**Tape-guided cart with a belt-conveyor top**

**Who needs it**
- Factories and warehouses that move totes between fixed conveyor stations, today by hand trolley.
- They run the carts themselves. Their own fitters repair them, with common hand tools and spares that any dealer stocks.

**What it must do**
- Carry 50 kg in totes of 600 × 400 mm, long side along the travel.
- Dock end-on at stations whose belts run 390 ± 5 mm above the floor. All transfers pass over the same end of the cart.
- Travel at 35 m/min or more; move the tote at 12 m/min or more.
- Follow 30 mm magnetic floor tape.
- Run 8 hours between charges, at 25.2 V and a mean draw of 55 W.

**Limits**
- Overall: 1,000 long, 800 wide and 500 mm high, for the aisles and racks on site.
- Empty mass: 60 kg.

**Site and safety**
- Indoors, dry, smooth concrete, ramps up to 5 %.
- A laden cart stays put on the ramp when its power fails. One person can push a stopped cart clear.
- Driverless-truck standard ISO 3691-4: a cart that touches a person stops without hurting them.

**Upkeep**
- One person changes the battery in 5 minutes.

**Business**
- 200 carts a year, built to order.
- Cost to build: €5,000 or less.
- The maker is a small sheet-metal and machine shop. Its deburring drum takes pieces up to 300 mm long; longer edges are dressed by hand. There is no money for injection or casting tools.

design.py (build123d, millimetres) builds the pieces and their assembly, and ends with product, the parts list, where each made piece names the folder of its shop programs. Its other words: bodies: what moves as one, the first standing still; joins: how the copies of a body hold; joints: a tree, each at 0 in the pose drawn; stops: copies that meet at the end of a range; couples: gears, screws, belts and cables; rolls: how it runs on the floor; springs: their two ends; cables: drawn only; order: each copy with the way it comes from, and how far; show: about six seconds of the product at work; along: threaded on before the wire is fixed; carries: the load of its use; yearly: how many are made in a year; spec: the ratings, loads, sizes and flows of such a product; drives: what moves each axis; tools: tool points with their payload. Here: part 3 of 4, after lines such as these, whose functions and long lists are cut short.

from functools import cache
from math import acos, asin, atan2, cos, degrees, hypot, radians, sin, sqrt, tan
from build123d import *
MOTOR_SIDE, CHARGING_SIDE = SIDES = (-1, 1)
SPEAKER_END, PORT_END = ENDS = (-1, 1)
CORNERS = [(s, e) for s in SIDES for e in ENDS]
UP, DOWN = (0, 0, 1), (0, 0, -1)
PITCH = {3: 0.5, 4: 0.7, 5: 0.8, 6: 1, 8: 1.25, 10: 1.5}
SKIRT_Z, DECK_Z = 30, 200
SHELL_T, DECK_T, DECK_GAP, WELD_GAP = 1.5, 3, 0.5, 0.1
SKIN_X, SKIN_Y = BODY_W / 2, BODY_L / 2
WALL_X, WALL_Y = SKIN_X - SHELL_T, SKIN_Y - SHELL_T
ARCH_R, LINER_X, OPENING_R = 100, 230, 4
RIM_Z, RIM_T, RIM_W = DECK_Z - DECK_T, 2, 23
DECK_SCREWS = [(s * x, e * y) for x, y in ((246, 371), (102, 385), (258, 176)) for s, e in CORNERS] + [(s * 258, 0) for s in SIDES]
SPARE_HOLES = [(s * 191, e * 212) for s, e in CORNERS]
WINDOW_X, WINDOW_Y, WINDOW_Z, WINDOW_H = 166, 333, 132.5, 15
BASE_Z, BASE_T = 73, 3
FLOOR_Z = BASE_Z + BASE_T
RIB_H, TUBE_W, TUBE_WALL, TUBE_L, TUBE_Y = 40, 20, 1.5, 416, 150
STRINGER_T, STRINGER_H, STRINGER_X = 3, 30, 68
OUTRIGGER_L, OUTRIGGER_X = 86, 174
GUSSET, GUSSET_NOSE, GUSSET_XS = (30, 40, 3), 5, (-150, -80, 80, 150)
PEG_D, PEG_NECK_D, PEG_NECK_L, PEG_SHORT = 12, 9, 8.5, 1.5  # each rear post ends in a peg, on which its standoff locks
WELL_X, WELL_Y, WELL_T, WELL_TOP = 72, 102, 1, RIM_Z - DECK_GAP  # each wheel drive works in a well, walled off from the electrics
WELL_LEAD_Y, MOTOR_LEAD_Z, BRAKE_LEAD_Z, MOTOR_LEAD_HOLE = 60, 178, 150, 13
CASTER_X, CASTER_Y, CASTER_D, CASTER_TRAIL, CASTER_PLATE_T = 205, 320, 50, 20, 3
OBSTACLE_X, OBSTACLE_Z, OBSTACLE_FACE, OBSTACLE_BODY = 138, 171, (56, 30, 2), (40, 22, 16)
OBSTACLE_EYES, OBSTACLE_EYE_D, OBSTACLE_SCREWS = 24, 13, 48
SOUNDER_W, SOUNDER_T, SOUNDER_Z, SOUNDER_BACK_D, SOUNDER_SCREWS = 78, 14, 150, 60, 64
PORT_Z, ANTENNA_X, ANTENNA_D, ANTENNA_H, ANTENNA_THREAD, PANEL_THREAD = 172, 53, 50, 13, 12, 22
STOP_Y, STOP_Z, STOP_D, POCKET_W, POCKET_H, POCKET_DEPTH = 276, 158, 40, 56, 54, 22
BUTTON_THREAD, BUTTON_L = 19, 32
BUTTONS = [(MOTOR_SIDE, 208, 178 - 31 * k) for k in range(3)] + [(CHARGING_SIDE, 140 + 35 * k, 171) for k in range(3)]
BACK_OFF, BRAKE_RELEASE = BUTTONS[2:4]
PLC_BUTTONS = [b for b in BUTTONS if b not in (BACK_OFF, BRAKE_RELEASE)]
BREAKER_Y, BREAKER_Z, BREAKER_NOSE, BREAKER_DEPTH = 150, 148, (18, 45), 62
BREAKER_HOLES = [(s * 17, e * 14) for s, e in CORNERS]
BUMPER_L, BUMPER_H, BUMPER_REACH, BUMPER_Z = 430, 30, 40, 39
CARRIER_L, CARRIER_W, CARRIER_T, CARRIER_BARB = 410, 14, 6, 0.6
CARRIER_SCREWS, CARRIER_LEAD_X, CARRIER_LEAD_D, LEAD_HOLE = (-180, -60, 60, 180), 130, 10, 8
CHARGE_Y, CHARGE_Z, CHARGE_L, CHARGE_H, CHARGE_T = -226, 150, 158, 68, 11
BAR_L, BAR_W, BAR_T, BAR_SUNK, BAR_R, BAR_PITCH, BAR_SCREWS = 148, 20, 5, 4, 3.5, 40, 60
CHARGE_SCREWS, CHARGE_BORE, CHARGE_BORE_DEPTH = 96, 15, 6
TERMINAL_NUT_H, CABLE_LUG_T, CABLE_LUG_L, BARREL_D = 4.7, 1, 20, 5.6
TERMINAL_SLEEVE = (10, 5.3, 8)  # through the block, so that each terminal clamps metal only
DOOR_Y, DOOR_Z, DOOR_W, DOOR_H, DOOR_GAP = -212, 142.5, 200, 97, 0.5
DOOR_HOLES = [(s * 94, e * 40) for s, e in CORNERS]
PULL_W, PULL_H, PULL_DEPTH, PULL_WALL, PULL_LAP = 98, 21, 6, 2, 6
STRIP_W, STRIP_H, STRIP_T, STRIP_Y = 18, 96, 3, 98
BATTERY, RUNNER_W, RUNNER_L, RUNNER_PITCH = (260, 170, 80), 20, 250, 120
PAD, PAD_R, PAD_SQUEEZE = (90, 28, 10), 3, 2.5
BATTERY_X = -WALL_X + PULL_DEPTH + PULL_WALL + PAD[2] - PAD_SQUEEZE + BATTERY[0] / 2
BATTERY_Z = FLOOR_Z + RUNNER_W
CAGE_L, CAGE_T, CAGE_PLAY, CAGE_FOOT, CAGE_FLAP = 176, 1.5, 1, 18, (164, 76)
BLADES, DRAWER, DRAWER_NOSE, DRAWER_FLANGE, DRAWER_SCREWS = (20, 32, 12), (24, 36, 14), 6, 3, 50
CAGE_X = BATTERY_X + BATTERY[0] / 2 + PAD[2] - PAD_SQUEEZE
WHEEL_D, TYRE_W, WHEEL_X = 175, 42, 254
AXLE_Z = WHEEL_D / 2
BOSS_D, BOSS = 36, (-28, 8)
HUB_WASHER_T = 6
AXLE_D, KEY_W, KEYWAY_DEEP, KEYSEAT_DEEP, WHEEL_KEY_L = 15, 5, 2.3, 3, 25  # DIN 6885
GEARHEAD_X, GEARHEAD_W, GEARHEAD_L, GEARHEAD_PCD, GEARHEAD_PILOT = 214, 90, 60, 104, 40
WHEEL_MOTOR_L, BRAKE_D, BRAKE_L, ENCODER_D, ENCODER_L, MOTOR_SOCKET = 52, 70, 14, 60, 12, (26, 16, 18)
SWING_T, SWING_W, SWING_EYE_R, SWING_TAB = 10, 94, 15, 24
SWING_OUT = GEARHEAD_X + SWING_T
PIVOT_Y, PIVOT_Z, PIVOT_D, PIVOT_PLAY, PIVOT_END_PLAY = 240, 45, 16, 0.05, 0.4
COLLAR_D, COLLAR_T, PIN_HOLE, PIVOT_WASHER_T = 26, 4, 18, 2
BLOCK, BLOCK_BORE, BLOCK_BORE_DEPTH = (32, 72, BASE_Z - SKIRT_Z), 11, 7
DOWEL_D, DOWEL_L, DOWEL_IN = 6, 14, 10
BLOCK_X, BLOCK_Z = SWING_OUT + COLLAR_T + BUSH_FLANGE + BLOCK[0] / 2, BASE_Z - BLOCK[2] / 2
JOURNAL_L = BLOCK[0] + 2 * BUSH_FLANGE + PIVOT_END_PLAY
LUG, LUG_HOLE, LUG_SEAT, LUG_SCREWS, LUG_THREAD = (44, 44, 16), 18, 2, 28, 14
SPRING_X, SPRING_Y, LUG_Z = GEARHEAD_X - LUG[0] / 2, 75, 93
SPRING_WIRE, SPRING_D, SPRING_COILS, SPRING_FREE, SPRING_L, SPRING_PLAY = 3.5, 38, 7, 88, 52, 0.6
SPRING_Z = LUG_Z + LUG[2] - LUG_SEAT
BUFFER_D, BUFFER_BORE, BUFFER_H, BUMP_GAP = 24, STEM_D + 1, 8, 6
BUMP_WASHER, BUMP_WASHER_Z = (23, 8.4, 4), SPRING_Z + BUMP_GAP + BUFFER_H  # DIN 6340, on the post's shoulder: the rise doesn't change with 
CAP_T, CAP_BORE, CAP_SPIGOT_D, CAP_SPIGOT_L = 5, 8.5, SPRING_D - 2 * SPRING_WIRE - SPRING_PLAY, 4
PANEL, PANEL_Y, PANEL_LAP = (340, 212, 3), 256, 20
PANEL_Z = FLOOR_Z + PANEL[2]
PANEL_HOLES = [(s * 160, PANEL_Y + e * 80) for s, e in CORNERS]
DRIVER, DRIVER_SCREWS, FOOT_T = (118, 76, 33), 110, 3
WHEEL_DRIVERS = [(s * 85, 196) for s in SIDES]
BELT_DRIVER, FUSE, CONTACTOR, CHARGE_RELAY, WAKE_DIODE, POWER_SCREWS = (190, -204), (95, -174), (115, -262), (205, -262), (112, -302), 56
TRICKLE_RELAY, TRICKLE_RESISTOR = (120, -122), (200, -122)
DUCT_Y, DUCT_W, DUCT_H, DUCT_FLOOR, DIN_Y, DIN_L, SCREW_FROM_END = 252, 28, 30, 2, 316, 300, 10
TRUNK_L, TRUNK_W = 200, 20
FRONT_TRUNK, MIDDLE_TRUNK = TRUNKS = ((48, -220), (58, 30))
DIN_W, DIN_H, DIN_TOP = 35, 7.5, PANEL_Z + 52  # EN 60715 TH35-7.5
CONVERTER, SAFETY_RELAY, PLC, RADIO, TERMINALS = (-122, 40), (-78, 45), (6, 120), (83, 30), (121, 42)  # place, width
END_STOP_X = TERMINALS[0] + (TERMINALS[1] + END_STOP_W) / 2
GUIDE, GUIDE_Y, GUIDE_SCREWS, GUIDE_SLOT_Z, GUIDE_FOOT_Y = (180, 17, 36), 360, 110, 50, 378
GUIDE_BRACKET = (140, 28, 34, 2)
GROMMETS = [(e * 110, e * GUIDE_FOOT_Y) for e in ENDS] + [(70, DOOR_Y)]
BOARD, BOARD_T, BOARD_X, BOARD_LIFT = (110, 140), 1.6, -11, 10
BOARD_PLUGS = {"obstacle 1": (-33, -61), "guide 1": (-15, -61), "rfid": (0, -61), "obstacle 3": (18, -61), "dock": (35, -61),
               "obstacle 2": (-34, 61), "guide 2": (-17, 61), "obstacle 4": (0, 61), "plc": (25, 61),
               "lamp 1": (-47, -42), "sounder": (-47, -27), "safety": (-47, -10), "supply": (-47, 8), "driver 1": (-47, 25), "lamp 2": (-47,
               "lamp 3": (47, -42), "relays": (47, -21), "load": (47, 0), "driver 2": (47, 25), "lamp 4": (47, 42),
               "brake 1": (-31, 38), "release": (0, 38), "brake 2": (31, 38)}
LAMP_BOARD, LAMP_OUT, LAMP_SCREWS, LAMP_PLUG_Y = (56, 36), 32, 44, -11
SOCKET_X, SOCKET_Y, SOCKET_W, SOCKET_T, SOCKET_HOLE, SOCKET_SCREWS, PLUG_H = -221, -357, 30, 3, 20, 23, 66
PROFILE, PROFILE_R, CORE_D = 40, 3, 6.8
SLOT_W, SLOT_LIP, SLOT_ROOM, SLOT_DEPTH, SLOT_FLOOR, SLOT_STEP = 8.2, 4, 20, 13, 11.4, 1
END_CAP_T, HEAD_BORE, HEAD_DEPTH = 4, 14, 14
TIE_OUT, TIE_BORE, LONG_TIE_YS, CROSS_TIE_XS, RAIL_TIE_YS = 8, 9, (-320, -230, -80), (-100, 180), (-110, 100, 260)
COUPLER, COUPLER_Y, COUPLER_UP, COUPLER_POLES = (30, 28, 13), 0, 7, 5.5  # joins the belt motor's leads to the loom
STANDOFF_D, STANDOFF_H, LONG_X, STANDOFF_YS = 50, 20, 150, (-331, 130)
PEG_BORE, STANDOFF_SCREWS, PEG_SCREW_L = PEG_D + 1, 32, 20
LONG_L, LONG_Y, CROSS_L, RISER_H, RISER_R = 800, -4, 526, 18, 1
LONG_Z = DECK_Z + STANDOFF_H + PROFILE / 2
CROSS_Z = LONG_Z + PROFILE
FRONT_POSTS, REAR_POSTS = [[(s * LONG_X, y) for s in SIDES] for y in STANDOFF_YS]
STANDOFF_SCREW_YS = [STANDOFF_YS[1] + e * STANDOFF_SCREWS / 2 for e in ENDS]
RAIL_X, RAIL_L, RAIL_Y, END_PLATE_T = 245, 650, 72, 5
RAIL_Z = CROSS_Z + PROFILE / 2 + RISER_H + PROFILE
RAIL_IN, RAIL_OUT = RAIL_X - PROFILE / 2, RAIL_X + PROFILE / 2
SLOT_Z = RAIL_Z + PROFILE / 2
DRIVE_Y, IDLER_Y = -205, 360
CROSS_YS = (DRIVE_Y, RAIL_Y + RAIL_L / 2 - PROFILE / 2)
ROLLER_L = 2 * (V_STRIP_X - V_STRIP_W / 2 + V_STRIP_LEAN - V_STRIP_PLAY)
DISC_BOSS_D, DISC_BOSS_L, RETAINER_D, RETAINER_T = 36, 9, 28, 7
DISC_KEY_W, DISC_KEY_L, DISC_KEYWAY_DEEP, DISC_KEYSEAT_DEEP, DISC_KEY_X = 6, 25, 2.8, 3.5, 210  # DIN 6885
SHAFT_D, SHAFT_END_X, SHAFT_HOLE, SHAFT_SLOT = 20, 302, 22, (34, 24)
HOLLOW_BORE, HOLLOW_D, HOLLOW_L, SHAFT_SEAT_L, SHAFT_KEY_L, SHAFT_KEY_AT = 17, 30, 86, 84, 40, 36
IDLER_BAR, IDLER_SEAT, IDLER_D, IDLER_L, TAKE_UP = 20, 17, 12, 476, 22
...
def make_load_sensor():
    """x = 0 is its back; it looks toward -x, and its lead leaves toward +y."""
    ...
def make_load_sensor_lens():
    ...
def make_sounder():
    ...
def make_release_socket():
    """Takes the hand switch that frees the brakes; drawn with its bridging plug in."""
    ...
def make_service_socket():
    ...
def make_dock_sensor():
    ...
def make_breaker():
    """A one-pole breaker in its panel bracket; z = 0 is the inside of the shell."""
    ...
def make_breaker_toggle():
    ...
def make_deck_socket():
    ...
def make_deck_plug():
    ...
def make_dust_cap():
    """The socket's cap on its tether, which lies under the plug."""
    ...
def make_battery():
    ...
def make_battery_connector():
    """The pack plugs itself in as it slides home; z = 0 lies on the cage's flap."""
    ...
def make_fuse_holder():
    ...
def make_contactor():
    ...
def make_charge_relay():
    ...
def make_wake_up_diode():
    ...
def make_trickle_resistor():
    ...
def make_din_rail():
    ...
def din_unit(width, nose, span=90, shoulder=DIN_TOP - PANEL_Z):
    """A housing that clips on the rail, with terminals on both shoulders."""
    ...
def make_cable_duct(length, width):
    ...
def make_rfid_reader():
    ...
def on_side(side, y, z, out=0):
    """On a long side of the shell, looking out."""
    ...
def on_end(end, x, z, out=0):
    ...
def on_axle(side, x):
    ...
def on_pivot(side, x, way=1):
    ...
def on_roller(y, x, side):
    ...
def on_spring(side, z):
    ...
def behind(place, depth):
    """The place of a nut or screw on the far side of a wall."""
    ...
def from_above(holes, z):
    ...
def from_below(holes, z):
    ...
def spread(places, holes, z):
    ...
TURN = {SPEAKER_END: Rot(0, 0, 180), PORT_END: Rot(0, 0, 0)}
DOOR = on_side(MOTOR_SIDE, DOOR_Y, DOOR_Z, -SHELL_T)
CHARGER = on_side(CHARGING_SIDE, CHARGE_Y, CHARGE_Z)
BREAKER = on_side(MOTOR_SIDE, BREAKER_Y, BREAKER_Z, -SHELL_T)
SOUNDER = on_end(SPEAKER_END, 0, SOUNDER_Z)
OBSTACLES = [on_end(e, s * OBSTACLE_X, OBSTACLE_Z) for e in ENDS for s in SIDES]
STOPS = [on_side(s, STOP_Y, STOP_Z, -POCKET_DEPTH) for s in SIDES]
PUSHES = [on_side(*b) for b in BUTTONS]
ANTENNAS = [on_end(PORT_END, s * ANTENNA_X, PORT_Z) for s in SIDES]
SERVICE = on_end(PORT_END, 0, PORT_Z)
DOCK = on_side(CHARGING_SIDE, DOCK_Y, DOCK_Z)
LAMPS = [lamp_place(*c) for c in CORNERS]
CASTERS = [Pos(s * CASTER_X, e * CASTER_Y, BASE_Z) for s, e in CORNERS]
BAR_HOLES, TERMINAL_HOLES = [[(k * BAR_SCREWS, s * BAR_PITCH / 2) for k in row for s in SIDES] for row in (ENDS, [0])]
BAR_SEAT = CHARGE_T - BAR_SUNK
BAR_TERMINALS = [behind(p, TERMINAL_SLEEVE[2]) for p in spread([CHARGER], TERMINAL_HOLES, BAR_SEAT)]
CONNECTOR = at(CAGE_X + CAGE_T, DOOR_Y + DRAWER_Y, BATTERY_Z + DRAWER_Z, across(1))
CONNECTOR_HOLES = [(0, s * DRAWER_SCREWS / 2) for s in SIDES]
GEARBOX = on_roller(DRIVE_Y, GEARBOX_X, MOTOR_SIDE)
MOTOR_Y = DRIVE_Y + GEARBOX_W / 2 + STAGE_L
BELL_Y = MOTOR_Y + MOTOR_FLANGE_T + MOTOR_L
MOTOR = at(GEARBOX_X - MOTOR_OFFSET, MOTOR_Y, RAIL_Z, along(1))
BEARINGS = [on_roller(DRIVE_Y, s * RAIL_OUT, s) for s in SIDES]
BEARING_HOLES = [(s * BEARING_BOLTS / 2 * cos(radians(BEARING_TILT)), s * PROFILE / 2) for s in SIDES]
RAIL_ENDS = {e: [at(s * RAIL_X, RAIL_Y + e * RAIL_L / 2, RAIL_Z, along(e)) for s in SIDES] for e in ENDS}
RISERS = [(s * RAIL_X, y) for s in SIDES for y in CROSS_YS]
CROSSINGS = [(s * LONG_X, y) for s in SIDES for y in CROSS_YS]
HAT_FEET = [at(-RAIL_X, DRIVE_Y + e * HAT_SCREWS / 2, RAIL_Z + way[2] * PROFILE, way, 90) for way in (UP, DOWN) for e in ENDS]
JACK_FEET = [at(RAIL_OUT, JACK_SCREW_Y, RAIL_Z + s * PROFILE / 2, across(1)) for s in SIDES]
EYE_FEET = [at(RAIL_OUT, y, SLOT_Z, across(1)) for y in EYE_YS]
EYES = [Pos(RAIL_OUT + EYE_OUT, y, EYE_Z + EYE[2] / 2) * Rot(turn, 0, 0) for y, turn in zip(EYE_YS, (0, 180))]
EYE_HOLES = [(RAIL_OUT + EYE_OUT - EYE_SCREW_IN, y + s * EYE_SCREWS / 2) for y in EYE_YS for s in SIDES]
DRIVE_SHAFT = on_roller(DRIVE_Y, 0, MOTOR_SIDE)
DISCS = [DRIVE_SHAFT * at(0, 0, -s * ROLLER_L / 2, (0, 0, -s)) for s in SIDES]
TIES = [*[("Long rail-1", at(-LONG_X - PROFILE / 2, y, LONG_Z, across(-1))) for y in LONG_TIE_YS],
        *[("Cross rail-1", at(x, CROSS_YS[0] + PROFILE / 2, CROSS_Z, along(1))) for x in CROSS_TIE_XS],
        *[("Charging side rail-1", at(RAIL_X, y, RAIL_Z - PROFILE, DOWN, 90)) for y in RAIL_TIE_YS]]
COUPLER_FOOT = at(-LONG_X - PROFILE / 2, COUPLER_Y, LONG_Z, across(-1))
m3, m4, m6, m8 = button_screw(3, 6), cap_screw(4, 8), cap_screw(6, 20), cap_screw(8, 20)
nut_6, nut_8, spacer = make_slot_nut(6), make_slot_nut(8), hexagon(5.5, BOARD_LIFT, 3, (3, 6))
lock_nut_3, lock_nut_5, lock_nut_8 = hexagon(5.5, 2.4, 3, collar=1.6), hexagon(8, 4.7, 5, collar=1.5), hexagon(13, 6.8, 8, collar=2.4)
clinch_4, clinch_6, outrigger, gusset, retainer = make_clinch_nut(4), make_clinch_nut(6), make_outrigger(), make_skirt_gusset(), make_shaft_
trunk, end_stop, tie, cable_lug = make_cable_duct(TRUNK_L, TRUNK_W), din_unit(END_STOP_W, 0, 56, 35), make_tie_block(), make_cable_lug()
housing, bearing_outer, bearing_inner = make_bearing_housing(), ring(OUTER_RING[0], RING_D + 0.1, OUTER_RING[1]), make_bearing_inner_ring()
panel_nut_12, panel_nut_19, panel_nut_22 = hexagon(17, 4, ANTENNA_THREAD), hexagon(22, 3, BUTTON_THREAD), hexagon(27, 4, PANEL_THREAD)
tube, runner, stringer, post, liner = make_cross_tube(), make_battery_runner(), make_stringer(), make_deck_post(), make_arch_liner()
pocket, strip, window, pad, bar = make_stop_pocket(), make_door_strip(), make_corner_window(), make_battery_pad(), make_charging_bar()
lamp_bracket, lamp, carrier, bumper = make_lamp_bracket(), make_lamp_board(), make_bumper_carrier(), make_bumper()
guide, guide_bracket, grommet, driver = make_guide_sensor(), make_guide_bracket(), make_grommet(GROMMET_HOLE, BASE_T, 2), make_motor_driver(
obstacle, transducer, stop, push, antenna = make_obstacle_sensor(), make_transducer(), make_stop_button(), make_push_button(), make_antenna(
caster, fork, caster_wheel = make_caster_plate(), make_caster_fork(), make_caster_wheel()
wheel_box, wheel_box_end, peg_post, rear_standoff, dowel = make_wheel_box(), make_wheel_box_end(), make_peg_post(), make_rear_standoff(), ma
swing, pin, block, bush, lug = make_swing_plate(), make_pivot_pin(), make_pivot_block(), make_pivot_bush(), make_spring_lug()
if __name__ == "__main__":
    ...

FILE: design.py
    stem, spring, spring_cap, buffer = make_spring_post(), make_suspension_spring(), make_spring_cap(), make_droop_buffer()
    gearmotor, axle, wheel_key = make_wheel_gearmotor(), make_wheel_axle(), make_key(WHEEL_KEY_L)
    hub, tyre, hub_washer = make_wheel_hub(), make_tyre(), make_hub_washer()
    standoff, long_rail, cross_rail, end_cap, riser = make_standoff(), make_long_rail(), make_cross_rail(), make_end_cap(), make_riser_block()
    end_plate, tension_plate, tensioner, bed_bar = make_end_plate(), make_tension_plate(), make_tension_block(), make_bed_bar()
    roller, disc, idler_hub, sleeve = make_roller_tube(), make_roller_disc(), make_idler_hub(), make_idler_sleeve()
    outer_ring, inner_ring = ring(IDLER_BEARING[0], IDLER_RACE + 0.1, IDLER_BEARING[1]), ring(IDLER_RACE, IDLER_SEAT, IDLER_BEARING[1])
    eye, eye_lens, eye_bracket, brush_cap = make_load_sensor(), make_load_sensor_lens(), make_load_sensor_bracket(), make_brush_cap()
    pivot_washer, tension_washer, disc_key = ring(24, 8.4, PIVOT_WASHER_T), ring(20, 10.5, 2), make_key(DISC_KEY_L, DISC_KEY_W)
    pivot_ends = [on_pivot(s, SWING_OUT + COLLAR_T + JOURNAL_L) for s in SIDES]
    assembly = Compound(children=[
        Pos(0, 0, BASE_Z) * make_base_plate(),  # Base plate-1
        *[p * clinch_4 for p in from_below(NUTS_UNDER_FLOOR, BASE_Z) + from_above(NUTS_ON_FLOOR, FLOOR_Z)],  # Floor clinch nut
        *[p * clinch_6 for p in from_above(CASTER_FEET, FLOOR_Z)],  # Caster clinch nut
        *[p * clinch_6 for p in from_above(BLOCK_FEET, FLOOR_Z)],  # Pivot clinch nut
        make_front_shell(),  # Front shell-1
        make_rear_shell(),  # Rear shell-1
        Pos(0, 0, RIM_Z - RIM_T) * make_deck_rim(),  # Deck rim-1
        *[p * clinch_4 for p in from_below(DECK_SCREWS, RIM_Z - RIM_T)],  # Rim clinch nut
        *[Pos(0, e * TUBE_Y, BASE_Z - RIB_H / 2) * tube for e in ENDS],  # Cross tube
        *[Pos(s * STRINGER_X, 0, BASE_Z - STRINGER_H / 2) * stringer for s in SIDES],  # Stringer
        *[at(s * OUTRIGGER_X, TUBE_Y - (TUBE_W + OUTRIGGER_L) / 2, BASE_Z - RIB_H / 2, UP, 90) * outrigger for s in SIDES],  # Outrigger
        *[at(x, e * WALL_Y, BASE_Z, across(e)) * gusset for e in ENDS for x in GUSSET_XS],  # Skirt gusset
        *[Pos(BATTERY_X, DOOR_Y + e * RUNNER_PITCH / 2, FLOOR_Z + RUNNER_W / 2) * runner for e in ENDS],  # Battery runner
        *[Pos(x, y, FLOOR_Z) * post for x, y in FRONT_POSTS],  # Deck post
        *[Pos(x, y, FLOOR_Z) * peg_post for x, y in REAR_POSTS],  # Peg post
        *[TURN[s] * wheel_box for s in SIDES],  # Wheel box
        *[TURN[s] * wheel_box_end for s in SIDES],  # Wheel box end
        *[at(s * WELL_X, s * WELL_LEAD_Y, MOTOR_LEAD_Z, across(-s)) * make_grommet(MOTOR_LEAD_HOLE, WELL_T, 2) for s in SIDES],  # Motor lead grommet
        *[at(s * WELL_X, s * WELL_LEAD_Y, BRAKE_LEAD_Z, across(-s)) * make_grommet(LEAD_HOLE, WELL_T, 2) for s in SIDES],  # Brake lead grommet
        *[TURN[s] * Pos(LINER_X, 0, 0) * liner for s in SIDES],  # Arch liner
        *[p * pocket for p in STOPS],  # Stop pocket
        *[DOOR * Rot(0, 0, a) * Pos(STRIP_Y, 0, -STRIP_T) * strip for a in (0, 180)],  # Door strip
        *[Pos(s * WALL_X, e * WALL_Y, WINDOW_Z) * Rot(90 * (1 - e), 90 * (1 - s), 0) * window for s, e in CORNERS],  # Corner window
        Pos(0, 0, RIM_Z) * make_deck(),  # Deck-1
        *[p * flat_screw(4, 8) for p in from_above(DECK_SCREWS, DECK_Z)],  # Deck screw
        *[p * button_screw(5, 8) for p in from_above(SPARE_HOLES, DECK_Z)],  # Blanking screw
        DOOR * make_battery_door(),  # Battery door-1
        DOOR * make_door_pull(),  # Door pull-1
        *[p * m3 for p in spread([DOOR], DOOR_HOLES, SHELL_T)],  # Door screw, thread lock
        DOOR * Pos(0, 0, -PULL_DEPTH - PULL_WALL - PAD[2]) * pad,  # Battery pad-1
        at(CAGE_X, DOOR_Y, DOOR_Z, across(-1)) * pad,  # Battery pad-2
        Pos(BATTERY_X, DOOR_Y, BATTERY_Z) * make_battery(),  # Battery-1
        Pos(CAGE_X, DOOR_Y, FLOOR_Z) * make_battery_cage(),  # Battery cage-1
        *[p * m4 for p in from_above(CAGE_FEET, FLOOR_Z + CAGE_T)],  # Cage screw, thread lock
        CONNECTOR * make_battery_connector(),  # Battery connector-1
        *[behind(p, CAGE_T) * button_screw(3, 10) for p in spread([CONNECTOR], CONNECTOR_HOLES, 0)],  # Battery connector screw
        *[p * lock_nut_3 for p in spread([CONNECTOR], CONNECTOR_HOLES, DRAWER_FLANGE)],  # Battery connector nut
        *[behind(on_end(e, e * CARRIER_LEAD_X, BUMPER_Z), 0) * make_grommet(LEAD_HOLE, SHELL_T, CARRIER_T) for e in ENDS],  # Bumper grommet
        *[on_end(e, 0, BUMPER_Z) * carrier for e in ENDS],  # Bumper carrier
        *[on_end(e, 0, BUMPER_Z) * bumper for e in ENDS],  # Bumper
        *[behind(on_end(e, x, BUMPER_Z), SHELL_T) * m4 for e in ENDS for x in CARRIER_SCREWS],  # Bumper screw, thread lock
        *[p * lamp_bracket for p in LAMPS],  # Lamp bracket
        *[p * spacer for p in spread(LAMPS, pair(LAMP_SCREWS), -BOARD_LIFT)],  # Lamp spacer
        *[p * lamp for p in LAMPS],  # Lamp board
        *[p * m3 for p in spread(LAMPS, pair(LAMP_SCREWS), BOARD_T)],  # Lamp board screw
        *[p * m3 for p in from_below(LAMP_FEET, BASE_Z)],  # Lamp bracket screw
        *[p * obstacle for p in OBSTACLES],  # Obstacle sensor
        *[p * transducer for p in spread(OBSTACLES, pair(OBSTACLE_EYES), 0)],  # Ultrasonic transducer
        *[p * button_screw(3, 10) for p in spread(OBSTACLES, pair(OBSTACLE_SCREWS), OBSTACLE_FACE[2])],  # Obstacle sensor screw
        *[behind(p, SHELL_T) * lock_nut_3 for p in spread(OBSTACLES, pair(OBSTACLE_SCREWS), 0)],  # Obstacle sensor nut
        SOUNDER * make_sounder(),  # Sounder-1
        *[behind(p, SHELL_T) * m4 for p in spread([SOUNDER], square_on(SOUNDER_SCREWS * sqrt(2)), 0)],  # Sounder screw
        *[p * stop for p in STOPS],  # Stop button
        *[behind(p, SHELL_T) * panel_nut_22 for p in (*STOPS, SERVICE)],  # Panel nut M22
        *[on_side(*b) * push for b in PLC_BUTTONS],  # Push button
        on_side(*BACK_OFF) * push,  # Back-off button-1
        on_side(*BRAKE_RELEASE) * make_release_socket(),  # Brake release socket-1
        *[behind(p, SHELL_T) * panel_nut_19 for p in PUSHES],  # Panel nut M19
        *[p * antenna for p in ANTENNAS],  # Antenna
        DOCK * make_dock_sensor(),  # Dock sensor-1
        *[behind(p, SHELL_T) * panel_nut_12 for p in (*ANTENNAS, DOCK)],  # Panel nut M12
        SERVICE * make_service_socket(),  # Service socket-1
        BREAKER * make_breaker(),  # Main breaker-1
        BREAKER * Pos(0, 0, SHELL_T + 1) * make_breaker_toggle(),  # Breaker toggle-1
        *[p * m3 for p in spread([BREAKER], BREAKER_HOLES, SHELL_T)],  # Breaker screw, thread lock
        CHARGER * make_charging_block(),  # Charging block-1
        *[CHARGER * Pos(0, s * BAR_PITCH / 2, BAR_SEAT) * bar for s in SIDES],  # Charging bar
        *[p * flat_screw(5, 20) for p in spread([CHARGER], BAR_HOLES, BAR_SEAT + BAR_T)],  # Charging bar screw
        *[behind(p, 0) * lock_nut_5 for p in spread([CHARGER], BAR_HOLES, 0)],  # Charging bar nut
        *[p * flat_screw(5, 30) for p in spread([CHARGER], TERMINAL_HOLES, BAR_SEAT + BAR_T)],  # Terminal screw
        *[behind(p, 0) * ring(*TERMINAL_SLEEVE) for p in BAR_TERMINALS],  # Terminal sleeve
        *[p * hexagon(8, TERMINAL_NUT_H, 5) for p in BAR_TERMINALS],  # Terminal nut
        *[p * Pos(0, 0, TERMINAL_NUT_H) * cable_lug for p in BAR_TERMINALS],  # Cable lug
        *[p * Pos(0, 0, TERMINAL_NUT_H + CABLE_LUG_T) * lock_nut_5 for p in BAR_TERMINALS],  # Terminal lock nut
        *[p * cap_screw(5, 16) for p in spread([CHARGER], pair(CHARGE_SCREWS), CHARGE_T - CHARGE_BORE_DEPTH)],  # Charging block screw
        *[behind(p, SHELL_T) * lock_nut_5 for p in spread([CHARGER], pair(CHARGE_SCREWS), 0)],  # Charging block nut
        *[Pos(x, y, BASE_Z) * grommet for x, y in GROMMETS],  # Grommet
        *[TURN[e] * Pos(0, GUIDE_Y, BASE_Z) * guide_bracket for e in ENDS],  # Guide bracket
        *[TURN[e] * Pos(0, GUIDE_Y, SKIRT_Z) * guide for e in ENDS],  # Guide sensor
        *[at(s * GUIDE_SCREWS / 2, e * (GUIDE_Y + GUIDE_BRACKET[3]), GUIDE_SLOT_Z, along(e)) * m4 for e in ENDS for s in SIDES],  # Guide sensor screw
        *[p * m4 for p in from_below(GUIDE_HOLES, BASE_Z - GUIDE_BRACKET[3])],  # Guide bracket screw, thread lock
        at(0, DOOR_Y, BASE_Z, DOWN) * make_rfid_reader(),  # RFID reader-1
        *[p * cap_screw(4, 25) for p in from_below(RFID_HOLES, BASE_Z - 16)],  # RFID screw
        Pos(0, PANEL_Y, FLOOR_Z) * make_electrical_plate(),  # Electrical plate-1
        *[p * clinch_4 for p in from_below(NUTS_UNDER_PANEL, FLOOR_Z)],  # Plate clinch nut
        *[p * cap_screw(4, 10) for p in from_above(PANEL_HOLES, PANEL_Z)],  # Electrical plate screw, thread lock
        Pos(0, DIN_Y, PANEL_Z) * make_din_rail(),  # DIN rail-1
        Pos(0, DUCT_Y, PANEL_Z) * make_cable_duct(DIN_L, DUCT_W),  # Cable duct-1
        *[p * m4 for p in from_above(DIN_HOLES[:2], PANEL_Z + 1) + from_above(DIN_HOLES[2:], PANEL_Z + DUCT_FLOOR)],  # Rail and duct screw
        *[at(x, y, FLOOR_Z, UP, 90) * trunk for x, y in TRUNKS],  # Floor duct
        *[p * m4 for p in from_above(TRUNK_HOLES, FLOOR_Z + DUCT_FLOOR)],  # Floor duct screw
        *[Pos(s * END_STOP_X, DIN_Y, PANEL_Z) * end_stop for s in SIDES],  # DIN end stop
        Pos(CONVERTER[0], DIN_Y, PANEL_Z) * din_unit(CONVERTER[1], 10),  # Converter-1
        Pos(SAFETY_RELAY[0], DIN_Y, PANEL_Z) * din_unit(SAFETY_RELAY[1], 30),  # Safety relay-1
        Pos(PLC[0], DIN_Y, PANEL_Z) * din_unit(PLC[1], 24),  # PLC-1
        Pos(RADIO[0], DIN_Y, PANEL_Z) * din_unit(RADIO[1], 20),  # Radio-1
        Pos(TERMINALS[0], DIN_Y, PANEL_Z) * din_unit(TERMINALS[1], 2),  # Terminal block-1
        *[Pos(x, y, PANEL_Z) * driver for x, y in WHEEL_DRIVERS],  # Wheel driver
        *[p * cap_screw(4, 10) for p in from_above(WHEEL_DRIVER_HOLES, PANEL_Z + FOOT_T)],  # Wheel driver screw
        Pos(*BELT_DRIVER, FLOOR_Z) * driver,  # Belt driver-1
        Pos(*FUSE, FLOOR_Z) * make_fuse_holder(),  # Main fuse-1
        Pos(*CONTACTOR, FLOOR_Z) * make_contactor(),  # Contactor-1
        Pos(*CHARGE_RELAY, FLOOR_Z) * make_charge_relay(),  # Charge relay-1
        Pos(*WAKE_DIODE, FLOOR_Z) * make_wake_up_diode(),  # Wake-up diode-1
        Pos(*TRICKLE_RELAY, FLOOR_Z) * make_charge_relay(),  # Trickle relay-1
        Pos(*TRICKLE_RESISTOR, FLOOR_Z) * make_trickle_resistor(),  # Trickle resistor-1
        *[p * cap_screw(4, 10) for p in from_above(POWER_HOLES + BELT_DRIVER_HOLES, FLOOR_Z + FOOT_T)],  # Power unit screw
        *[p * spacer for p in from_above(BOARD_FEET, FLOOR_Z)],  # Board spacer
        Pos(BOARD_X, 0, FLOOR_Z + BOARD_LIFT) * make_interface_board(),  # Interface board-1
        *[p * m3 for p in from_above(BOARD_FEET, FLOOR_Z + BOARD_LIFT + BOARD_T)],  # Board screw
        Pos(SOCKET_X, SOCKET_Y, DECK_Z) * make_deck_socket(),  # Deck socket-1
        *[p * m3 for p in from_above(SOCKET_HOLES, DECK_Z + SOCKET_T)],  # Deck socket screw
        Pos(SOCKET_X, SOCKET_Y, DECK_Z) * make_dust_cap(),  # Dust cap-1
        Pos(SOCKET_X, SOCKET_Y, DECK_Z) * make_deck_plug(),  # Deck plug-1
        *[p * caster for p in CASTERS],  # Caster plate
        *[p * fork for p in CASTERS],  # Caster fork
        *[p * at(0, CASTER_TRAIL, CASTER_D / 2 - BASE_Z, across(1)) * caster_wheel for p in CASTERS],  # Caster wheel
        *[p * cap_screw(6, 12) for p in from_below(CASTER_FEET, BASE_Z - CASTER_PLATE_T)],  # Caster screw, thread lock
        *[Pos(s * BLOCK_X, PIVOT_Y, BLOCK_Z) * block for s in SIDES],  # Pivot block
        *[on_pivot(s, BLOCK_X + way * BLOCK[0] / 2, way) * bush for s in SIDES for way in (1, -1)],  # Pivot bush
        *[p * dowel for p in from_above(DOWEL_FEET, BASE_Z - DOWEL_IN)],  # Pivot dowel
        *[p * cap_screw(6, 45) for p in from_below(BLOCK_FEET, SKIRT_Z + BLOCK_BORE_DEPTH)],  # Pivot block screw, thread lock
        *[at(s * (GEARHEAD_X + SWING_T / 2), 0, AXLE_Z, across(1)) * swing for s in SIDES],  # Swing plate
        *[on_pivot(s, SWING_OUT, -1) * pin for s in SIDES],  # Pivot pin
        *[p * pivot_washer for p in pivot_ends],  # Pivot washer
        *[p * Pos(0, 0, PIVOT_WASHER_T) * button_screw(8, 16) for p in pivot_ends],  # Pivot screw, thread lock
        *[on_pivot(s, GEARHEAD_X, -1) * retainer for s in SIDES],  # Shaft retainer
        *[on_pivot(s, GEARHEAD_X - RETAINER_T, -1) * flat_screw(8, 20) for s in SIDES],  # Swing plate screw, thread lock
        *[TURN[s] * Pos(GEARHEAD_X, 0, 0) * Pos(0, s * SPRING_Y, LUG_Z + LUG[2] / 2) * lug for s in SIDES],  # Spring lug
        *[at(s * SWING_OUT, SPRING_Y + e * LUG_SCREWS / 2, LUG_Z + LUG[2] / 2, across(s)) * cap_screw(5, 20) for s, e in CORNERS],  # Lug screw, thread lock
        *[on_spring(s, FLOOR_Z) * stem for s in SIDES],  # Spring post
        *[at(s * SPRING_X, SPRING_Y, BASE_Z, DOWN) * m6 for s in SIDES],  # Spring post screw, thread lock
        *[on_spring(s, FLOOR_Z) * buffer for s in SIDES],  # Droop buffer
        *[on_spring(s, SPRING_Z + BUMP_GAP) * buffer for s in SIDES],  # Bump buffer
        *[on_spring(s, BUMP_WASHER_Z) * ring(*BUMP_WASHER) for s in SIDES],  # Bump washer
        *[on_spring(s, BUMP_WASHER_Z + BUMP_WASHER[2]) * lock_nut_8 for s in SIDES],  # Bump washer nut
        *[on_spring(s, SPRING_Z) * spring for s in SIDES],  # Suspension spring
        *[on_spring(s, SPRING_Z + SPRING_L) * spring_cap for s in SIDES],  # Spring cap
        *[on_spring(s, SPRING_Z + SPRING_L + CAP_T) * lock_nut_8 for s in SIDES],  # Preload nut
        *[on_axle(s, GEARHEAD_X) * gearmotor for s in SIDES],  # Wheel gearmotor
        *[on_axle(s, GEARHEAD_X) * axle for s in SIDES],  # Wheel axle
        *[p * m6 for p in spread([on_axle(s, GEARHEAD_X) for s in SIDES], square_on(GEARHEAD_PCD), SWING_T)],  # Gearhead screw, thread lock
        *[on_axle(s, GEARHEAD_X) * Pos(AXLE_D / 2 - KEYSEAT_DEEP, 0, AXLE_KEY_AT) * wheel_key for s in SIDES],  # Wheel key
        *[on_axle(s, WHEEL_X) * hub for s in SIDES],  # Wheel hub
        *[on_axle(s, WHEEL_X) * tyre for s in SIDES],  # Tyre
        *[on_axle(s, WHEEL_X + BOSS[1]) * hub_washer for s in SIDES],  # Hub washer
        *[on_axle(s, WHEEL_X + BOSS[1] + HUB_WASHER_T) * flat_screw(6, 20) for s in SIDES],  # Hub screw, thread lock
        *[Pos(x, y, DECK_Z) * standoff for x, y in FRONT_POSTS],  # Standoff
        *[Pos(x, y, DECK_Z) * TURN[s] * rear_standoff for s, (x, y) in zip(SIDES, REAR_POSTS)],  # Rear standoff
        *[at(s * LONG_X, LONG_Y, LONG_Z, UP, 90) * long_rail for s in SIDES],  # Long rail
        *[p * cap_screw(8, 65) for p in from_above(FRONT_POSTS, LONG_Z + PROFILE / 2 - HEAD_DEPTH)],  # Long rail screw
        *[Pos(s * LONG_X, y, LONG_Z + PROFILE / 2 - HEAD_DEPTH) * cap_screw(8, 40) for s in SIDES for y in STANDOFF_SCREW_YS],  # Rear standoff screw
        *[at(x + s * (PEG_NECK_D / 2 + PEG_SCREW_L), y, DECK_Z + STANDOFF_H / 2, across(s)) * set_screw(8, PEG_SCREW_L) for s, (x, y) in zip(SIDES, REAR_POSTS)],  # Peg screw, thread lock
        *[Pos(0, y, CROSS_Z) * cross_rail for y in CROSS_YS],  # Cross rail
        *[p * cap_screw(8, 35) for p in from_above(CROSSINGS, CROSS_Z + PROFILE / 2 - HEAD_DEPTH)],  # Cross rail screw
        *[at(x, y, LONG_Z + PROFILE / 2, UP, 90) * nut_8 for x, y in CROSSINGS],  # Cross rail slot nut
        *[at(s * LONG_X, LONG_Y + e * LONG_L / 2, LONG_Z, along(e)) * end_cap for e in ENDS for s in SIDES],  # End cap
        *[at(s * CROSS_L / 2, y, CROSS_Z, across(s)) * end_cap for s in SIDES for y in CROSS_YS],  # End cap
        *[Pos(x, y, CROSS_Z + PROFILE / 2) * riser for x, y in RISERS],  # Riser block
        *[p * cap_screw(8, 55) for p in from_below(RISERS, CROSS_Z - PROFILE / 2 + HEAD_DEPTH)],  # Riser screw
        *[at(x, y, RAIL_Z - PROFILE, DOWN, 90) * nut_8 for x, y in RISERS],  # Riser slot nut
        Pos(-RAIL_X, RAIL_Y, RAIL_Z) * make_motor_side_rail(),  # Motor side rail-1
        Pos(RAIL_X, RAIL_Y, RAIL_Z) * make_charging_side_rail(),  # Charging side rail-1
        *[p * end_plate for p in RAIL_ENDS[SPEAKER_END]],  # End plate
        *[p * tension_plate for p in RAIL_ENDS[PORT_END]],  # Tension plate
        *[p * Pos(0, s * PROFILE / 2, END_PLATE_T) * m8 for e in ENDS for p in RAIL_ENDS[e] for s in SIDES],  # End plate screw
        *[Pos(s * TENSIONER_X, IDLER_Y, RAIL_Z) * Rot(0, 90 * (1 - s), 0) * tensioner for s in SIDES],  # Tension block
        *[p * Pos(0, 0, END_PLATE_T) * tension_washer for p in RAIL_ENDS[PORT_END]],  # Tension washer
        *[p * Pos(0, 0, END_PLATE_T + 2) * hexagon(16, 6.4, stud=(10, 40)) for p in RAIL_ENDS[PORT_END]],  # Tension bolt, thread lock
        *[Pos(0, y, SLOT_Z) * bed_bar for y in BED_BAR_YS],  # Bed bar
        *[at(s * (RAIL_OUT - SLOT_DEPTH), y, SLOT_Z, across(s)) * cap_screw(5, 40) for s in SIDES for y in BED_BAR_YS],  # Bed bar screw
        Pos(0, RAIL_Y, SLOT_Z) * make_slider_bed(),  # Slider bed-1
        *[at(x, RAIL_Y + e * ((BED_SPAN + BED_BAR[0]) / 2 + BED_T), SLOT_Z, along(e)) * button_screw(5, 8) for e in ENDS for x in BED_SCREWS],  # Bed screw, thread lock
        *[on_roller(y, 0, 1) * roller for y in (DRIVE_Y, IDLER_Y)],  # Roller tube
        DRIVE_SHAFT * make_drive_shaft(),  # Drive shaft-1

        *[p * disc for p in DISCS],  # Roller disc
        *[DRIVE_SHAFT * Pos(SHAFT_D / 2 - DISC_KEYSEAT_DEEP, 0, -s * DISC_KEY_X) * disc_key for s in SIDES],  # Disc key
        *[p * at(SHAFT_D / 2 - DISC_KEYSEAT_DEEP + DISC_KEY_W + 5, 0, DISC_BOSS_L / 2, across(1)) * set_screw(5, 5) for p in DISCS],  # Disc set screw, thread lock
        GEARBOX * Pos(HOLLOW_BORE / 2 - KEYSEAT_DEEP, 0, SHAFT_KEY_AT) * make_key(SHAFT_KEY_L),  # Drive key-1
        GEARBOX * Pos(0, 0, HOLLOW_L) * retainer,  # Shaft retainer-3
        GEARBOX * Pos(0, 0, HOLLOW_L + RETAINER_T) * flat_screw(8, 25),  # Shaft screw, thread lock-1
        on_roller(IDLER_Y, 0, 1) * make_idler_shaft(),  # Idler shaft-1
        *[on_roller(IDLER_Y, s * ROLLER_L / 2, s) * idler_hub for s in SIDES],  # Idler hub
        *[on_roller(IDLER_Y, s * IDLER_BEARING_X, -s) * outer_ring for s in SIDES],  # Idler bearing outer ring
        *[on_roller(IDLER_Y, s * IDLER_BEARING_X, -s) * inner_ring for s in SIDES],  # Idler bearing inner ring
        *[on_roller(IDLER_Y, s * IDLER_BEARING_X, s) * sleeve for s in SIDES],  # Idler sleeve
        Pos(0, (DRIVE_Y + IDLER_Y) / 2, RAIL_Z) * make_belt(),  # Belt-1
        GEARBOX * make_motor_bracket(),  # Motor bracket-1
        *[p * Pos(0, 0, HAT_T + HAT_PLAY * (p.position.Z < RAIL_Z)) * cap_screw(6, 12) for p in HAT_FEET],  # Motor bracket screw, thread lock
        *[p * ring(18, 6.4, HAT_PLAY) for p in HAT_FEET[2:]],  # Motor bracket shim
        *[p * nut_6 for p in HAT_FEET],  # Motor bracket slot nut
        GEARBOX * make_belt_gearbox(),  # Belt gearbox-1
        GEARBOX * make_hollow_shaft(),  # Gearbox hollow shaft-1
        *[p * cap_screw(8, 30) for p in spread([GEARBOX], square_on(GEARBOX_PCD), GEARBOX_FLANGE)],  # Gearbox screw
        *[behind(p, HAT_T) * lock_nut_8 for p in spread([GEARBOX], square_on(GEARBOX_PCD), 0)],  # Gearbox nut
        GEARBOX * Pos(0, 0, GEARBOX_H) * make_shaft_cover(),  # Shaft cover-1
        *[p * m3 for p in spread([GEARBOX], pair(COVER_SCREWS), GEARBOX_H + 2)],  # Shaft cover screw
        MOTOR * make_motor_flange(),  # Belt motor flange-1
        MOTOR * Pos(0, 0, MOTOR_FLANGE_T) * make_belt_motor(),  # Belt motor-1
        MOTOR * Pos(0, 0, BELL_Y - MOTOR_Y) * make_motor_bell(),  # Belt motor end bell-1
        *[MOTOR * at(0, s * (MOTOR_D / 2 + 3), BELL_Y - MOTOR_Y + BRUSH_AT, along(s)) * brush_cap for s in SIDES],  # Brush cap
        *[p * m8 for p in spread([MOTOR], square_on(GEARBOX_PCD), MOTOR_FLANGE_T)],  # Belt motor screw
        *[p * Rot(0, 0, BEARING_TILT) * housing for p in BEARINGS],  # Flange bearing housing
        *[p * Pos(0, 0, (BEARING_H - OUTER_RING[1]) / 2) * bearing_outer for p in BEARINGS],  # Flange bearing outer ring
        *[p * bearing_inner for p in BEARINGS],  # Flange bearing inner ring
        *[p * at(x * (SHAFT_D / 2 + 5), y * (SHAFT_D / 2 + 5), RING_H - 5, (x, y, 0)) * set_screw(5, 5) for p in BEARINGS for x, y in ((1, 0), (0, 1))],  # Bearing set screw
        *[p * m8 for p in spread(BEARINGS, BEARING_HOLES, BEARING_FLANGE)],  # Bearing screw, thread lock
        *[p * nut_8 for p in spread(BEARINGS, BEARING_HOLES, 0)],  # Bearing slot nut
        Pos(RAIL_OUT, JACK_Y, RAIL_Z) * make_jack_bracket(),  # Jack bracket-1
        *[p * Pos(0, 0, JACK_T) * cap_screw(6, 12) for p in JACK_FEET],  # Jack bracket screw, thread lock
        *[p * nut_6 for p in JACK_FEET],  # Jack bracket slot nut
        at(RAIL_OUT + JACK_OUT, DRIVE_Y + BEARING_D / 2 + JACK_L, RAIL_Z, along(1)) * cap_screw(6, JACK_L),  # Jack screw-1
        at(RAIL_OUT + JACK_OUT, JACK_Y, RAIL_Z, along(-1)) * hexagon(10, 5.2, 6),  # Jack nut-1
        *[Pos(RAIL_OUT, y, EYE_Z) * eye_bracket for y in EYE_YS],  # Load sensor bracket
        *[p * Pos(0, 0, EYE_BRACKET_T) * button_screw(6, 12) for p in EYE_FEET],  # Load sensor bracket screw, thread lock
        *[p * nut_6 for p in EYE_FEET],  # Load sensor slot nut
        *[p * eye for p in EYES],  # Load sensor
        *[p * at(-EYE[1], LENS_OFF, 0, across(-1)) * eye_lens for p in EYES],  # Load sensor lens
        *[p * button_screw(3, 10) for p in from_below(EYE_HOLES, EYE_Z - EYE_BRACKET_T)],  # Load sensor screw
        *[p * tie for _, p in TIES],  # Tie block
        COUPLER_FOOT * make_lead_coupler(),  # Motor lead coupler-1
    ])


# ---------------------------------------------------------------- the product

def copies(name, last, first=1):
    return [f"{name}-{k}" for k in range(first, last + 1)]


def own(name, side, each=1):
    """The copies of one side or end, where each has that many."""
    start = each * (side > 0)
    return copies(name, start + each, start + 1)


def made(folder, material, finish, **more):
    return {"folder": folder, "material": material, "finish": finish, **more}


def bought(name, finish, grams, *threads, **more):
    return {"bought": name, "finish": finish, "grams": grams, **({"threads": list(threads)} if threads else {}), **more}


def standard(name, *pieces, finish="stainless steel"):
    return {piece: {"bought": name, "finish": finish} for piece in pieces}


def tapped(d, start, end, pitch=None):
    return {"male": False, "d": d, "pitch": pitch or PITCH[d], "from": start, "to": end}


def stud(d, start, end, pitch):
    return {"male": True, "d": d, "pitch": pitch, "from": [0, 0, start], "to": [0, 0, end]}


def put(names, *moves):
    """A step of the order: the moves lead from its place outward."""
    names = [names] if isinstance(names, str) else names
    if len(moves) > 1:
        return {"put": names, "path": [list(m) for m in moves]}
    return {"put": names, "from": list(Vector(moves[0]).normalized()), "travel": Vector(moves[0]).length} if moves else {"put": names}


def group(name, steps, *moves):
    return [{"group": name, "steps": steps}, put("@" + name, *moves)]


def dx(length):
    return (length, 0, 0)


def dy(length):
    return (0, length, 0)


def dz(length):
    return (0, 0, length)


def lead(d, colour, *corners, start="frame"):
    """A cable along straight runs; it turns at each corner on a radius of four diameters where there is room."""
    line = [Vector(c) for c in corners]
    line = line[:1] + [b for a, b in zip(line, line[1:]) if (b - a).length > 0.1]
    runs = [b - a for a, b in zip(line, line[1:])]
    room = [r.length / (1.05 if k in (0, len(runs) - 1) else 2.05) for k, r in enumerate(runs)]
    through = [(line[0], runs[0])]
    for k, corner in enumerate(line[1:-1]):
        back = min(4 * d, room[k], room[k + 1])
        through += [(corner - runs[k].normalized() * back, runs[k]), (corner + runs[k + 1].normalized() * back, runs[k + 1])]
    through.append((line[-1], runs[-1]))
    return {"d": d, "finish": f"{colour} plastic", "through": [[start if k == 0 else "frame", list(p), list(w.normalized())] for k, (p, w) in enumerate(through)]}


def over(point, z):
    return (point[0], point[1], z)


def down_on(point, z):
    return [over(point, z), point]


def board_plug(name):
    x, y = BOARD_PLUGS[name]
    return (BOARD_X + x, y, FLOOR_Z + BOARD_LIFT + BOARD_T)


def terminal(unit, off=0, end=-1):
    return (unit[0] + off, DIN_Y + end * 34, DIN_TOP)


def ledge(driver, off, end, floor=PANEL_Z):
    return (driver[0] + off, driver[1] + end * 32, floor + DRIVER[2] - 13)


def hop(d, colour, a, b, z):
    """Up from a, across at height z, and down on b."""
    return lead(d, colour, a, over(a, z), *down_on(b, z))


def ducted(trunk, slot, fore, aft):
    """From height fore into a floor duct, along it in the slot-th place of three to a layer, and up to height aft."""
    x, z = trunk[0] + 5 * (slot % 3 - 1), FLOOR_Z + 9 + 5 * (slot // 3)
    start, end = (trunk[1] + e * (TRUNK_L / 2 + 10) for e in ENDS)
    return [(x, start - 24, fore), (x, start, z), (x, end, z), (x, end + 14, aft)]


def front_lane(plug, slot):
    """From the speaker end past the battery, and down on the interface board."""
    return [*ducted(FRONT_TRUNK, slot, 88 + slot, 112 + slot), *down_on(board_plug(plug), 112 + slot)]


def middle_lane(d, colour, start, slot, end, aft):
    """From the power units through the duct between the wells, and down on a terminal."""
    way = ducted(MIDDLE_TRUNK, slot, start[-1][2], aft)
    return lead(d, colour, *start, (way[0][0], -PAST_WELL, way[0][2]), *way, *down_on(end, aft))


def rear_lane(plug, y, x, z):
    """Past the electrical plate at x, inboard between the well and the post, and down on the interface board."""
    end, lane = board_plug(plug), WELL_Y + 10
    return [(x, y, z), (x, lane, z), (end[0], lane, z), *down_on(end, z)]


def well_lead(side, d, start, z, lane, *rest):
    """From a wheel drive in a free bend that follows its travel, and through a grommet to its lane between the wells."""
    x, y = side * MOTOR_SOCKET_X, side * WELL_LEAD_Y
    return lead(d, "black", start, over(start, z), (x, y, z), (side * lane, y, z), *rest, start=f"swing {1 + (side > 0)}")


def button_back(side, y, z):
    return (side * (SKIN_X - BUTTON_L), y, z)


def relay_poles(relay):
    """Contact in, contact out and coil."""
    return [(relay[0] + x, relay[1] + y, FLOOR_Z + 38) for x, y in ((10, 7), (-10, 7), (0, -8))]


def shifted(point, y):
    """A second lead on the same terminal."""
    return (point[0], point[1] + y, point[2])


def lamp_lead(side, end):
    plug = lamp_place(side, end) * Pos(0, LAMP_PLUG_Y, BOARD_T)
    start, out = plug.position, (plug * Pos(0, 0, 13)).position
    name = f"lamp {CORNERS.index((side, end)) + 1}"
    way = [start, out, over(tuple(out), 98), (side * 205, end * 386, 98)]
    return lead(3, "grey", *way, *(rear_lane(name, 386, side * 168, 110) if end == PORT_END else front_lane(name, 1 + side)))


def in_duct(d, colour, start, lane, z, end, rise=150):
    """From a side of the body into the open end of the electrical plate's duct, along it, and up over to a terminal."""
    x = lane * (1 if start[0] > 0 else -1)
    y = DUCT_Y + 2 * (lane - 184) / 3
    return lead(d, colour, start, (x, start[1], start[2]), (x, y, z), (end[0], y, z), (end[0], y, rise), *down_on(end, rise))


def deck_lead(colour, out, up, *rest):
    """Out of the deck plug in a loop, and through the ties on the long rail; out and up give its place in the bundle."""
    x, y, (rail_x, rail_z) = SOCKET_X + BUNDLE * out, SOCKET_Y + BUNDLE * up, (LONG_TIE_X - BUNDLE * out, LONG_Z + BUNDLE * up)
    return lead(3.5, colour, (x, y, PLUG_TOP), (x, y, 294 - 2 * out), (rail_x - 6, y - 28, 288 - 2 * out), (rail_x, y - 28, rail_z), *rest)


def motor_leads(colour, out):
    """From the deck plug under the coupler and back into its far end; from its near end to the belt motor."""
    x, low, z = -LONG_X - PROFILE / 2 - (COUPLER[2] + out * COUPLER_POLES) / 2, LONG_Z - 12, LONG_Z + COUPLER_UP + 4
    near, far = (COUPLER_Y + e * COUPLER[0] / 2 for e in ENDS)
    motor_x, motor_y = GEARBOX_X - MOTOR_OFFSET + 21, BELL_Y + 12 + 2 * out
    return [deck_lead(colour, out, -1, (LONG_TIE_X - BUNDLE * out, near - 45, LONG_Z - BUNDLE), (x, near - 15, low), (x, far + 32, low), (x, far + 32, z), (x, far, z)),
            lead(3.5, colour, (x, near, z), (x, near - 18 + 2 * out, z), (-220, near - 12 + 2 * out, z + 6), (motor_x + 6, motor_y - 20, 276), (motor_x, motor_y, RAIL_Z - 39))]


def load_sensor_lead(out, *rest):
    """Over to the charging side along the cross rail, and on under the side rail."""
    x, y, z = LONG_TIE_X - BUNDLE * out, CROSS_YS[0] + PROFILE / 2 + TIE_OUT, CROSS_Z + BUNDLE * out
    rail_x = RAIL_X - BUNDLE * out
    return deck_lead("black", out, 1, (x, y, LONG_Z + BUNDLE), (x, y, z), (rail_x - 20, y, z), (rail_x, -140, RAIL_TIE_Z), *rest)


FUSE_IN, FUSE_OUT = [(FUSE[0] + s * 14, FUSE[1], FLOOR_Z + 24) for s in SIDES]
CONTACT_IN, CONTACT_OUT = [(CONTACTOR[0] + s * 10, CONTACTOR[1], FLOOR_Z + 58) for s in SIDES]
CONTACT_MIRROR, CONTACT_COIL = [(CONTACTOR[0], CONTACTOR[1] + e * 13, FLOOR_Z + 50) for e in ENDS]
PACK_ANODE, CATHODE, BAR_ANODE = [(WAKE_DIODE[0] + x, WAKE_DIODE[1], FLOOR_Z + 18) for x in (-12, 0, 12)]
RELAY_IN, RELAY_OUT, RELAY_COIL = relay_poles(CHARGE_RELAY)
TRICKLE_IN, TRICKLE_OUT, TRICKLE_COIL = relay_poles(TRICKLE_RELAY)
RESISTOR_IN, RESISTOR_OUT = [(TRICKLE_RESISTOR[0] + s * 20, TRICKLE_RESISTOR[1], FLOOR_Z + 16) for s in SIDES]
PACK_PLUS, PACK_MINUS, PACK_DATA = [[tuple((CONNECTOR * Pos(x, y, DRAWER[2] + out)).position) for out in (0, 24)] for x, y in ((-6, 10), (6, 10), (0, -10))]
BAR_MINUS, BAR_PLUS = [[tuple((p * Pos(CABLE_LUG_L + out, 0, TERMINAL_NUT_H + BARREL_D / 2 + out / 2)).position) for out in (0, 24)] for p in BAR_TERMINALS]
BREAKER_X, PAST_WELL = BREAKER_DEPTH - WALL_X, WELL_Y + 24
MOTOR_SOCKET_X, MOTOR_SOCKET_Z = GEARHEAD_X - GEARHEAD_L - WHEEL_MOTOR_L / 2, AXLE_Z + (GEARHEAD_W + MOTOR_SOCKET[1]) / 2
BRAKE_X = GEARHEAD_X - GEARHEAD_L - WHEEL_MOTOR_L - BRAKE_L / 2
PLUG_TOP, SOCKET_PINS = DECK_Z + PLUG_H, DECK_Z - 14
BUNDLE, LONG_TIE_X, RAIL_TIE_Z = 1.8, -LONG_X - PROFILE / 2 - TIE_OUT, RAIL_Z - PROFILE - TIE_OUT
EYE_X, EYE_MID = RAIL_OUT + EYE_OUT - 4, EYE_Z + EYE[2] / 2

# Supply rails
#   pack:     seven cells, 21 to 29.4 V, 20 Ah: drawer connector, main fuse 30 A, breaker 25 A, terminal block; 4 mm2 wire
#   motors:   pack volts, 25 A at most, through the contactor, whose coil the safety relay feeds; 2.5 mm2 to each driver
#   logic:    24 V, 2.5 A from the converter, of which PLC, radio, safety relay and interface board take 1.9 at most. The converter hangs
#             on the wake-up diode's cathode; one anode is on the breaker's outlet and one on the upper bar. So the dock, or any 24 V
#             clipped to the bars, runs the logic with a flat pack or a blown main fuse. The diode passes nothing to the pack or the bars
#   charge:   29.4 V, 10 A from the upper bar through the charge relay to the breaker's outlet (at the contactor's inlet stud), then through
#             breaker and fuse to the pack; the lower bar is minus. A pack under 21 V first gets 0.5 A, through trickle relay and resistor.
#             The PLC closes a relay only when docked, and while the pack's volts and temperature allow it; with both open nothing flows.
#             The safety relay feeds both coils, and only while the stop buttons are out and the contactor is open
# Loads and inputs
#   wheel motors, 12 A peak: a wheel driver each, phases, Hall sensors and encoder in one cable
#   wheel brakes, 0.3 A: held off through diodes on the interface board, by each wheel driver's brake output or by the hand switch;
#     without either, their springs apply them
#   brake release socket: takes a hand switch on a 1.5 m lead. Only while this is held, it feeds both brakes from the logic rail, whatever
#     the contactor does, so that the cart can be pushed. The bridging plug that it replaces closes the stop circuit
#   belt motor, 12 A peak: belt driver, deck socket, red and blue leads
#   stop buttons and bumpers: the safety relay makes all three drivers brake at once, at rated torque, and drops the contactor 0.5 s later;
#     a push button resets it through the PLC, but only if the contactor's mirror contact has closed
#   back-off button: while it is held, the safety relay mutes the bumper that is pressed, closes the contactor and frees only the
#     direction away from that bumper, at creep speed; the stop buttons and the other bumper still stop the cart
#   obstacle sensors: each holds a contact closed while 0.6 m before it is clear. The interface board chains the four, from an output of
#     the safety relay to the full-speed input of both wheel drivers; with the chain open these slow to creep speed, laden within 0.3 m
#     on the level; down a 5 % ramp of friction 0.31 it takes 0.53 m, which leaves 0.1 s to react
#   obstacle sensors, guide sensors, RFID reader (RS-485), dock and load sensors: interface board, then PLC
#   lamps, sounder, charge and trickle relay coils: switched by the interface board; push buttons, drivers and pack data: PLC
# On the interface board each pin-out has a plug of its own series or number of ways, so a lead fits only where it does no harm
CABLES = [
    lead(4, "red", *PACK_PLUS, *down_on(FUSE_IN, PACK_PLUS[0][2])),
    lead(4, "red", FUSE_OUT, over(FUSE_OUT, 122), (MIDDLE_TRUNK[0] - 5, -PAST_WELL, 122), *ducted(MIDDLE_TRUNK, 0, 122, 176), (BREAKER_X + 40, BREAKER_Y, 176), (BREAKER_X, BREAKER_Y, 176)),
    in_duct(4, "red", (BREAKER_X, BREAKER_Y, 120), 184, 100, terminal(TERMINALS, -17)),
    middle_lane(4, "black", PACK_MINUS, 3, terminal(TERMINALS, -12), 156),
    middle_lane(3, "grey", PACK_DATA, 6, terminal(PLC, 45), 146),
    middle_lane(4, "red", [CONTACT_IN, over(CONTACT_IN, 152)], 4, terminal(TERMINALS, -5), 168),
    middle_lane(4, "red", [CONTACT_OUT, over(CONTACT_OUT, 152)], 5, terminal(TERMINALS, 15), 164),
    *[hop(6, "black", terminal(TERMINALS, 5 * s + 5), ledge(d, 30, 1), 154 + 4 * s) for s, d in zip(SIDES, WHEEL_DRIVERS)],
    middle_lane(6, "black", down_on(ledge(BELT_DRIVER, -40, 1, FLOOR_Z), 128)[::-1], 10, terminal(TERMINALS, 19), 174),
    *[well_lead(s, 8, (s * MOTOR_SOCKET_X, 0, MOTOR_SOCKET_Z), MOTOR_LEAD_Z, 30, (s * 30, PAST_WELL, MOTOR_LEAD_Z), *down_on(ledge(d, 39 * s, -1), MOTOR_LEAD_Z))
      for s, d in zip(SIDES, WHEEL_DRIVERS)],
    *[well_lead(s, 3, (s * BRAKE_X, 0, AXLE_Z + BRAKE_D / 2), BRAKE_LEAD_Z, 46, *down_on(board_plug(f"brake {k}"), BRAKE_LEAD_Z)) for k, s in enumerate(SIDES, 1)],
    *[hop(4, "yellow", board_plug(f"driver {k}"), ledge(d, -40 * s, -1), 134) for k, s, d in zip((1, 2), SIDES, WHEEL_DRIVERS)],
    hop(4, "black", terminal(TERMINALS, -12, 1), terminal(CONVERTER, -12, 1), 180),
    hop(3, "grey", terminal(CONVERTER, 0, 1), terminal(SAFETY_RELAY, -7, 1), 144),
    hop(3, "grey", terminal(CONVERTER, 6, 1), terminal(PLC, -45, 1), 152),
    hop(3, "grey", terminal(CONVERTER, 12, 1), terminal(RADIO, -10, 1), 160),
    lead(4, "grey", *down_on(terminal(CONVERTER), 160)[::-1], (board_plug("supply")[0], PAST_WELL, 160), *down_on(board_plug("supply"), 160)),
    hop(6, "grey", terminal(PLC, 30), board_plug("plc"), 156),
    hop(4, "blue", terminal(PLC, 52), terminal(RADIO, 8), 148),
    hop(3, "grey", terminal(SAFETY_RELAY, 18), terminal(PLC, -50), 144),
    lead(4, "yellow", *down_on(terminal(SAFETY_RELAY, 13), 166)[::-1], (board_plug("safety")[0], PAST_WELL, 166), *down_on(board_plug("safety"), 166)),
    middle_lane(3, "grey", [CONTACT_COIL, over(CONTACT_COIL, 142)], 1, terminal(SAFETY_RELAY), 164),
    middle_lane(3, "yellow", [CONTACT_MIRROR, over(CONTACT_MIRROR, 160)], 11, terminal(SAFETY_RELAY, -2, 1), 184),
    middle_lane(3, "yellow", down_on(ledge(BELT_DRIVER, 0, 1, FLOOR_Z), 124)[::-1], 9, terminal(SAFETY_RELAY, -9), 170),
    *[hop(4, "yellow", terminal(SAFETY_RELAY, -1 + 4 * s), ledge(d, -10 * s, 1), 150) for s, d in zip(SIDES, WHEEL_DRIVERS)],
    *[hop(3, "grey", terminal(PLC, 20 * s), ledge(d, -30 * s, 1), 146) for s, d in zip(SIDES, WHEEL_DRIVERS)],
    middle_lane(3, "grey", down_on(ledge(BELT_DRIVER, -20, 1, FLOOR_Z), 120)[::-1], 2, terminal(PLC, 38), 160),
    *[lead(3, "black", (s * ANTENNA_X, SKIN_Y - 14, PORT_Z), (s * ANTENNA_X, 368, PORT_Z), *down_on(terminal(RADIO, 4 + 6 * s, 1), PORT_Z)) for s in SIDES],
    lead(4, "blue", (0, SKIN_Y - 26, PORT_Z), *down_on(terminal(PLC, 5, 1), PORT_Z)),
    *[lead(4, "yellow", (s * (SKIN_X - POCKET_DEPTH - 40), STOP_Y, STOP_Z), (s * 170, STOP_Y, STOP_Z), *down_on(terminal(SAFETY_RELAY, -5 + 3 * s), STOP_Z))
      for s in SIDES],
    *[in_duct(3, "grey", button_back(*b), 175 + 3 * k, 90, terminal(PLC, 4 * k - 14), 144) for k, b in enumerate(BUTTONS) if b in PLC_BUTTONS],
    in_duct(4, "yellow", button_back(*BACK_OFF), 181, 95, terminal(SAFETY_RELAY, -19), 150),
    in_duct(3, "yellow", shifted(button_back(*BRAKE_RELEASE), 4), 184, 90, terminal(SAFETY_RELAY, -14), 150),
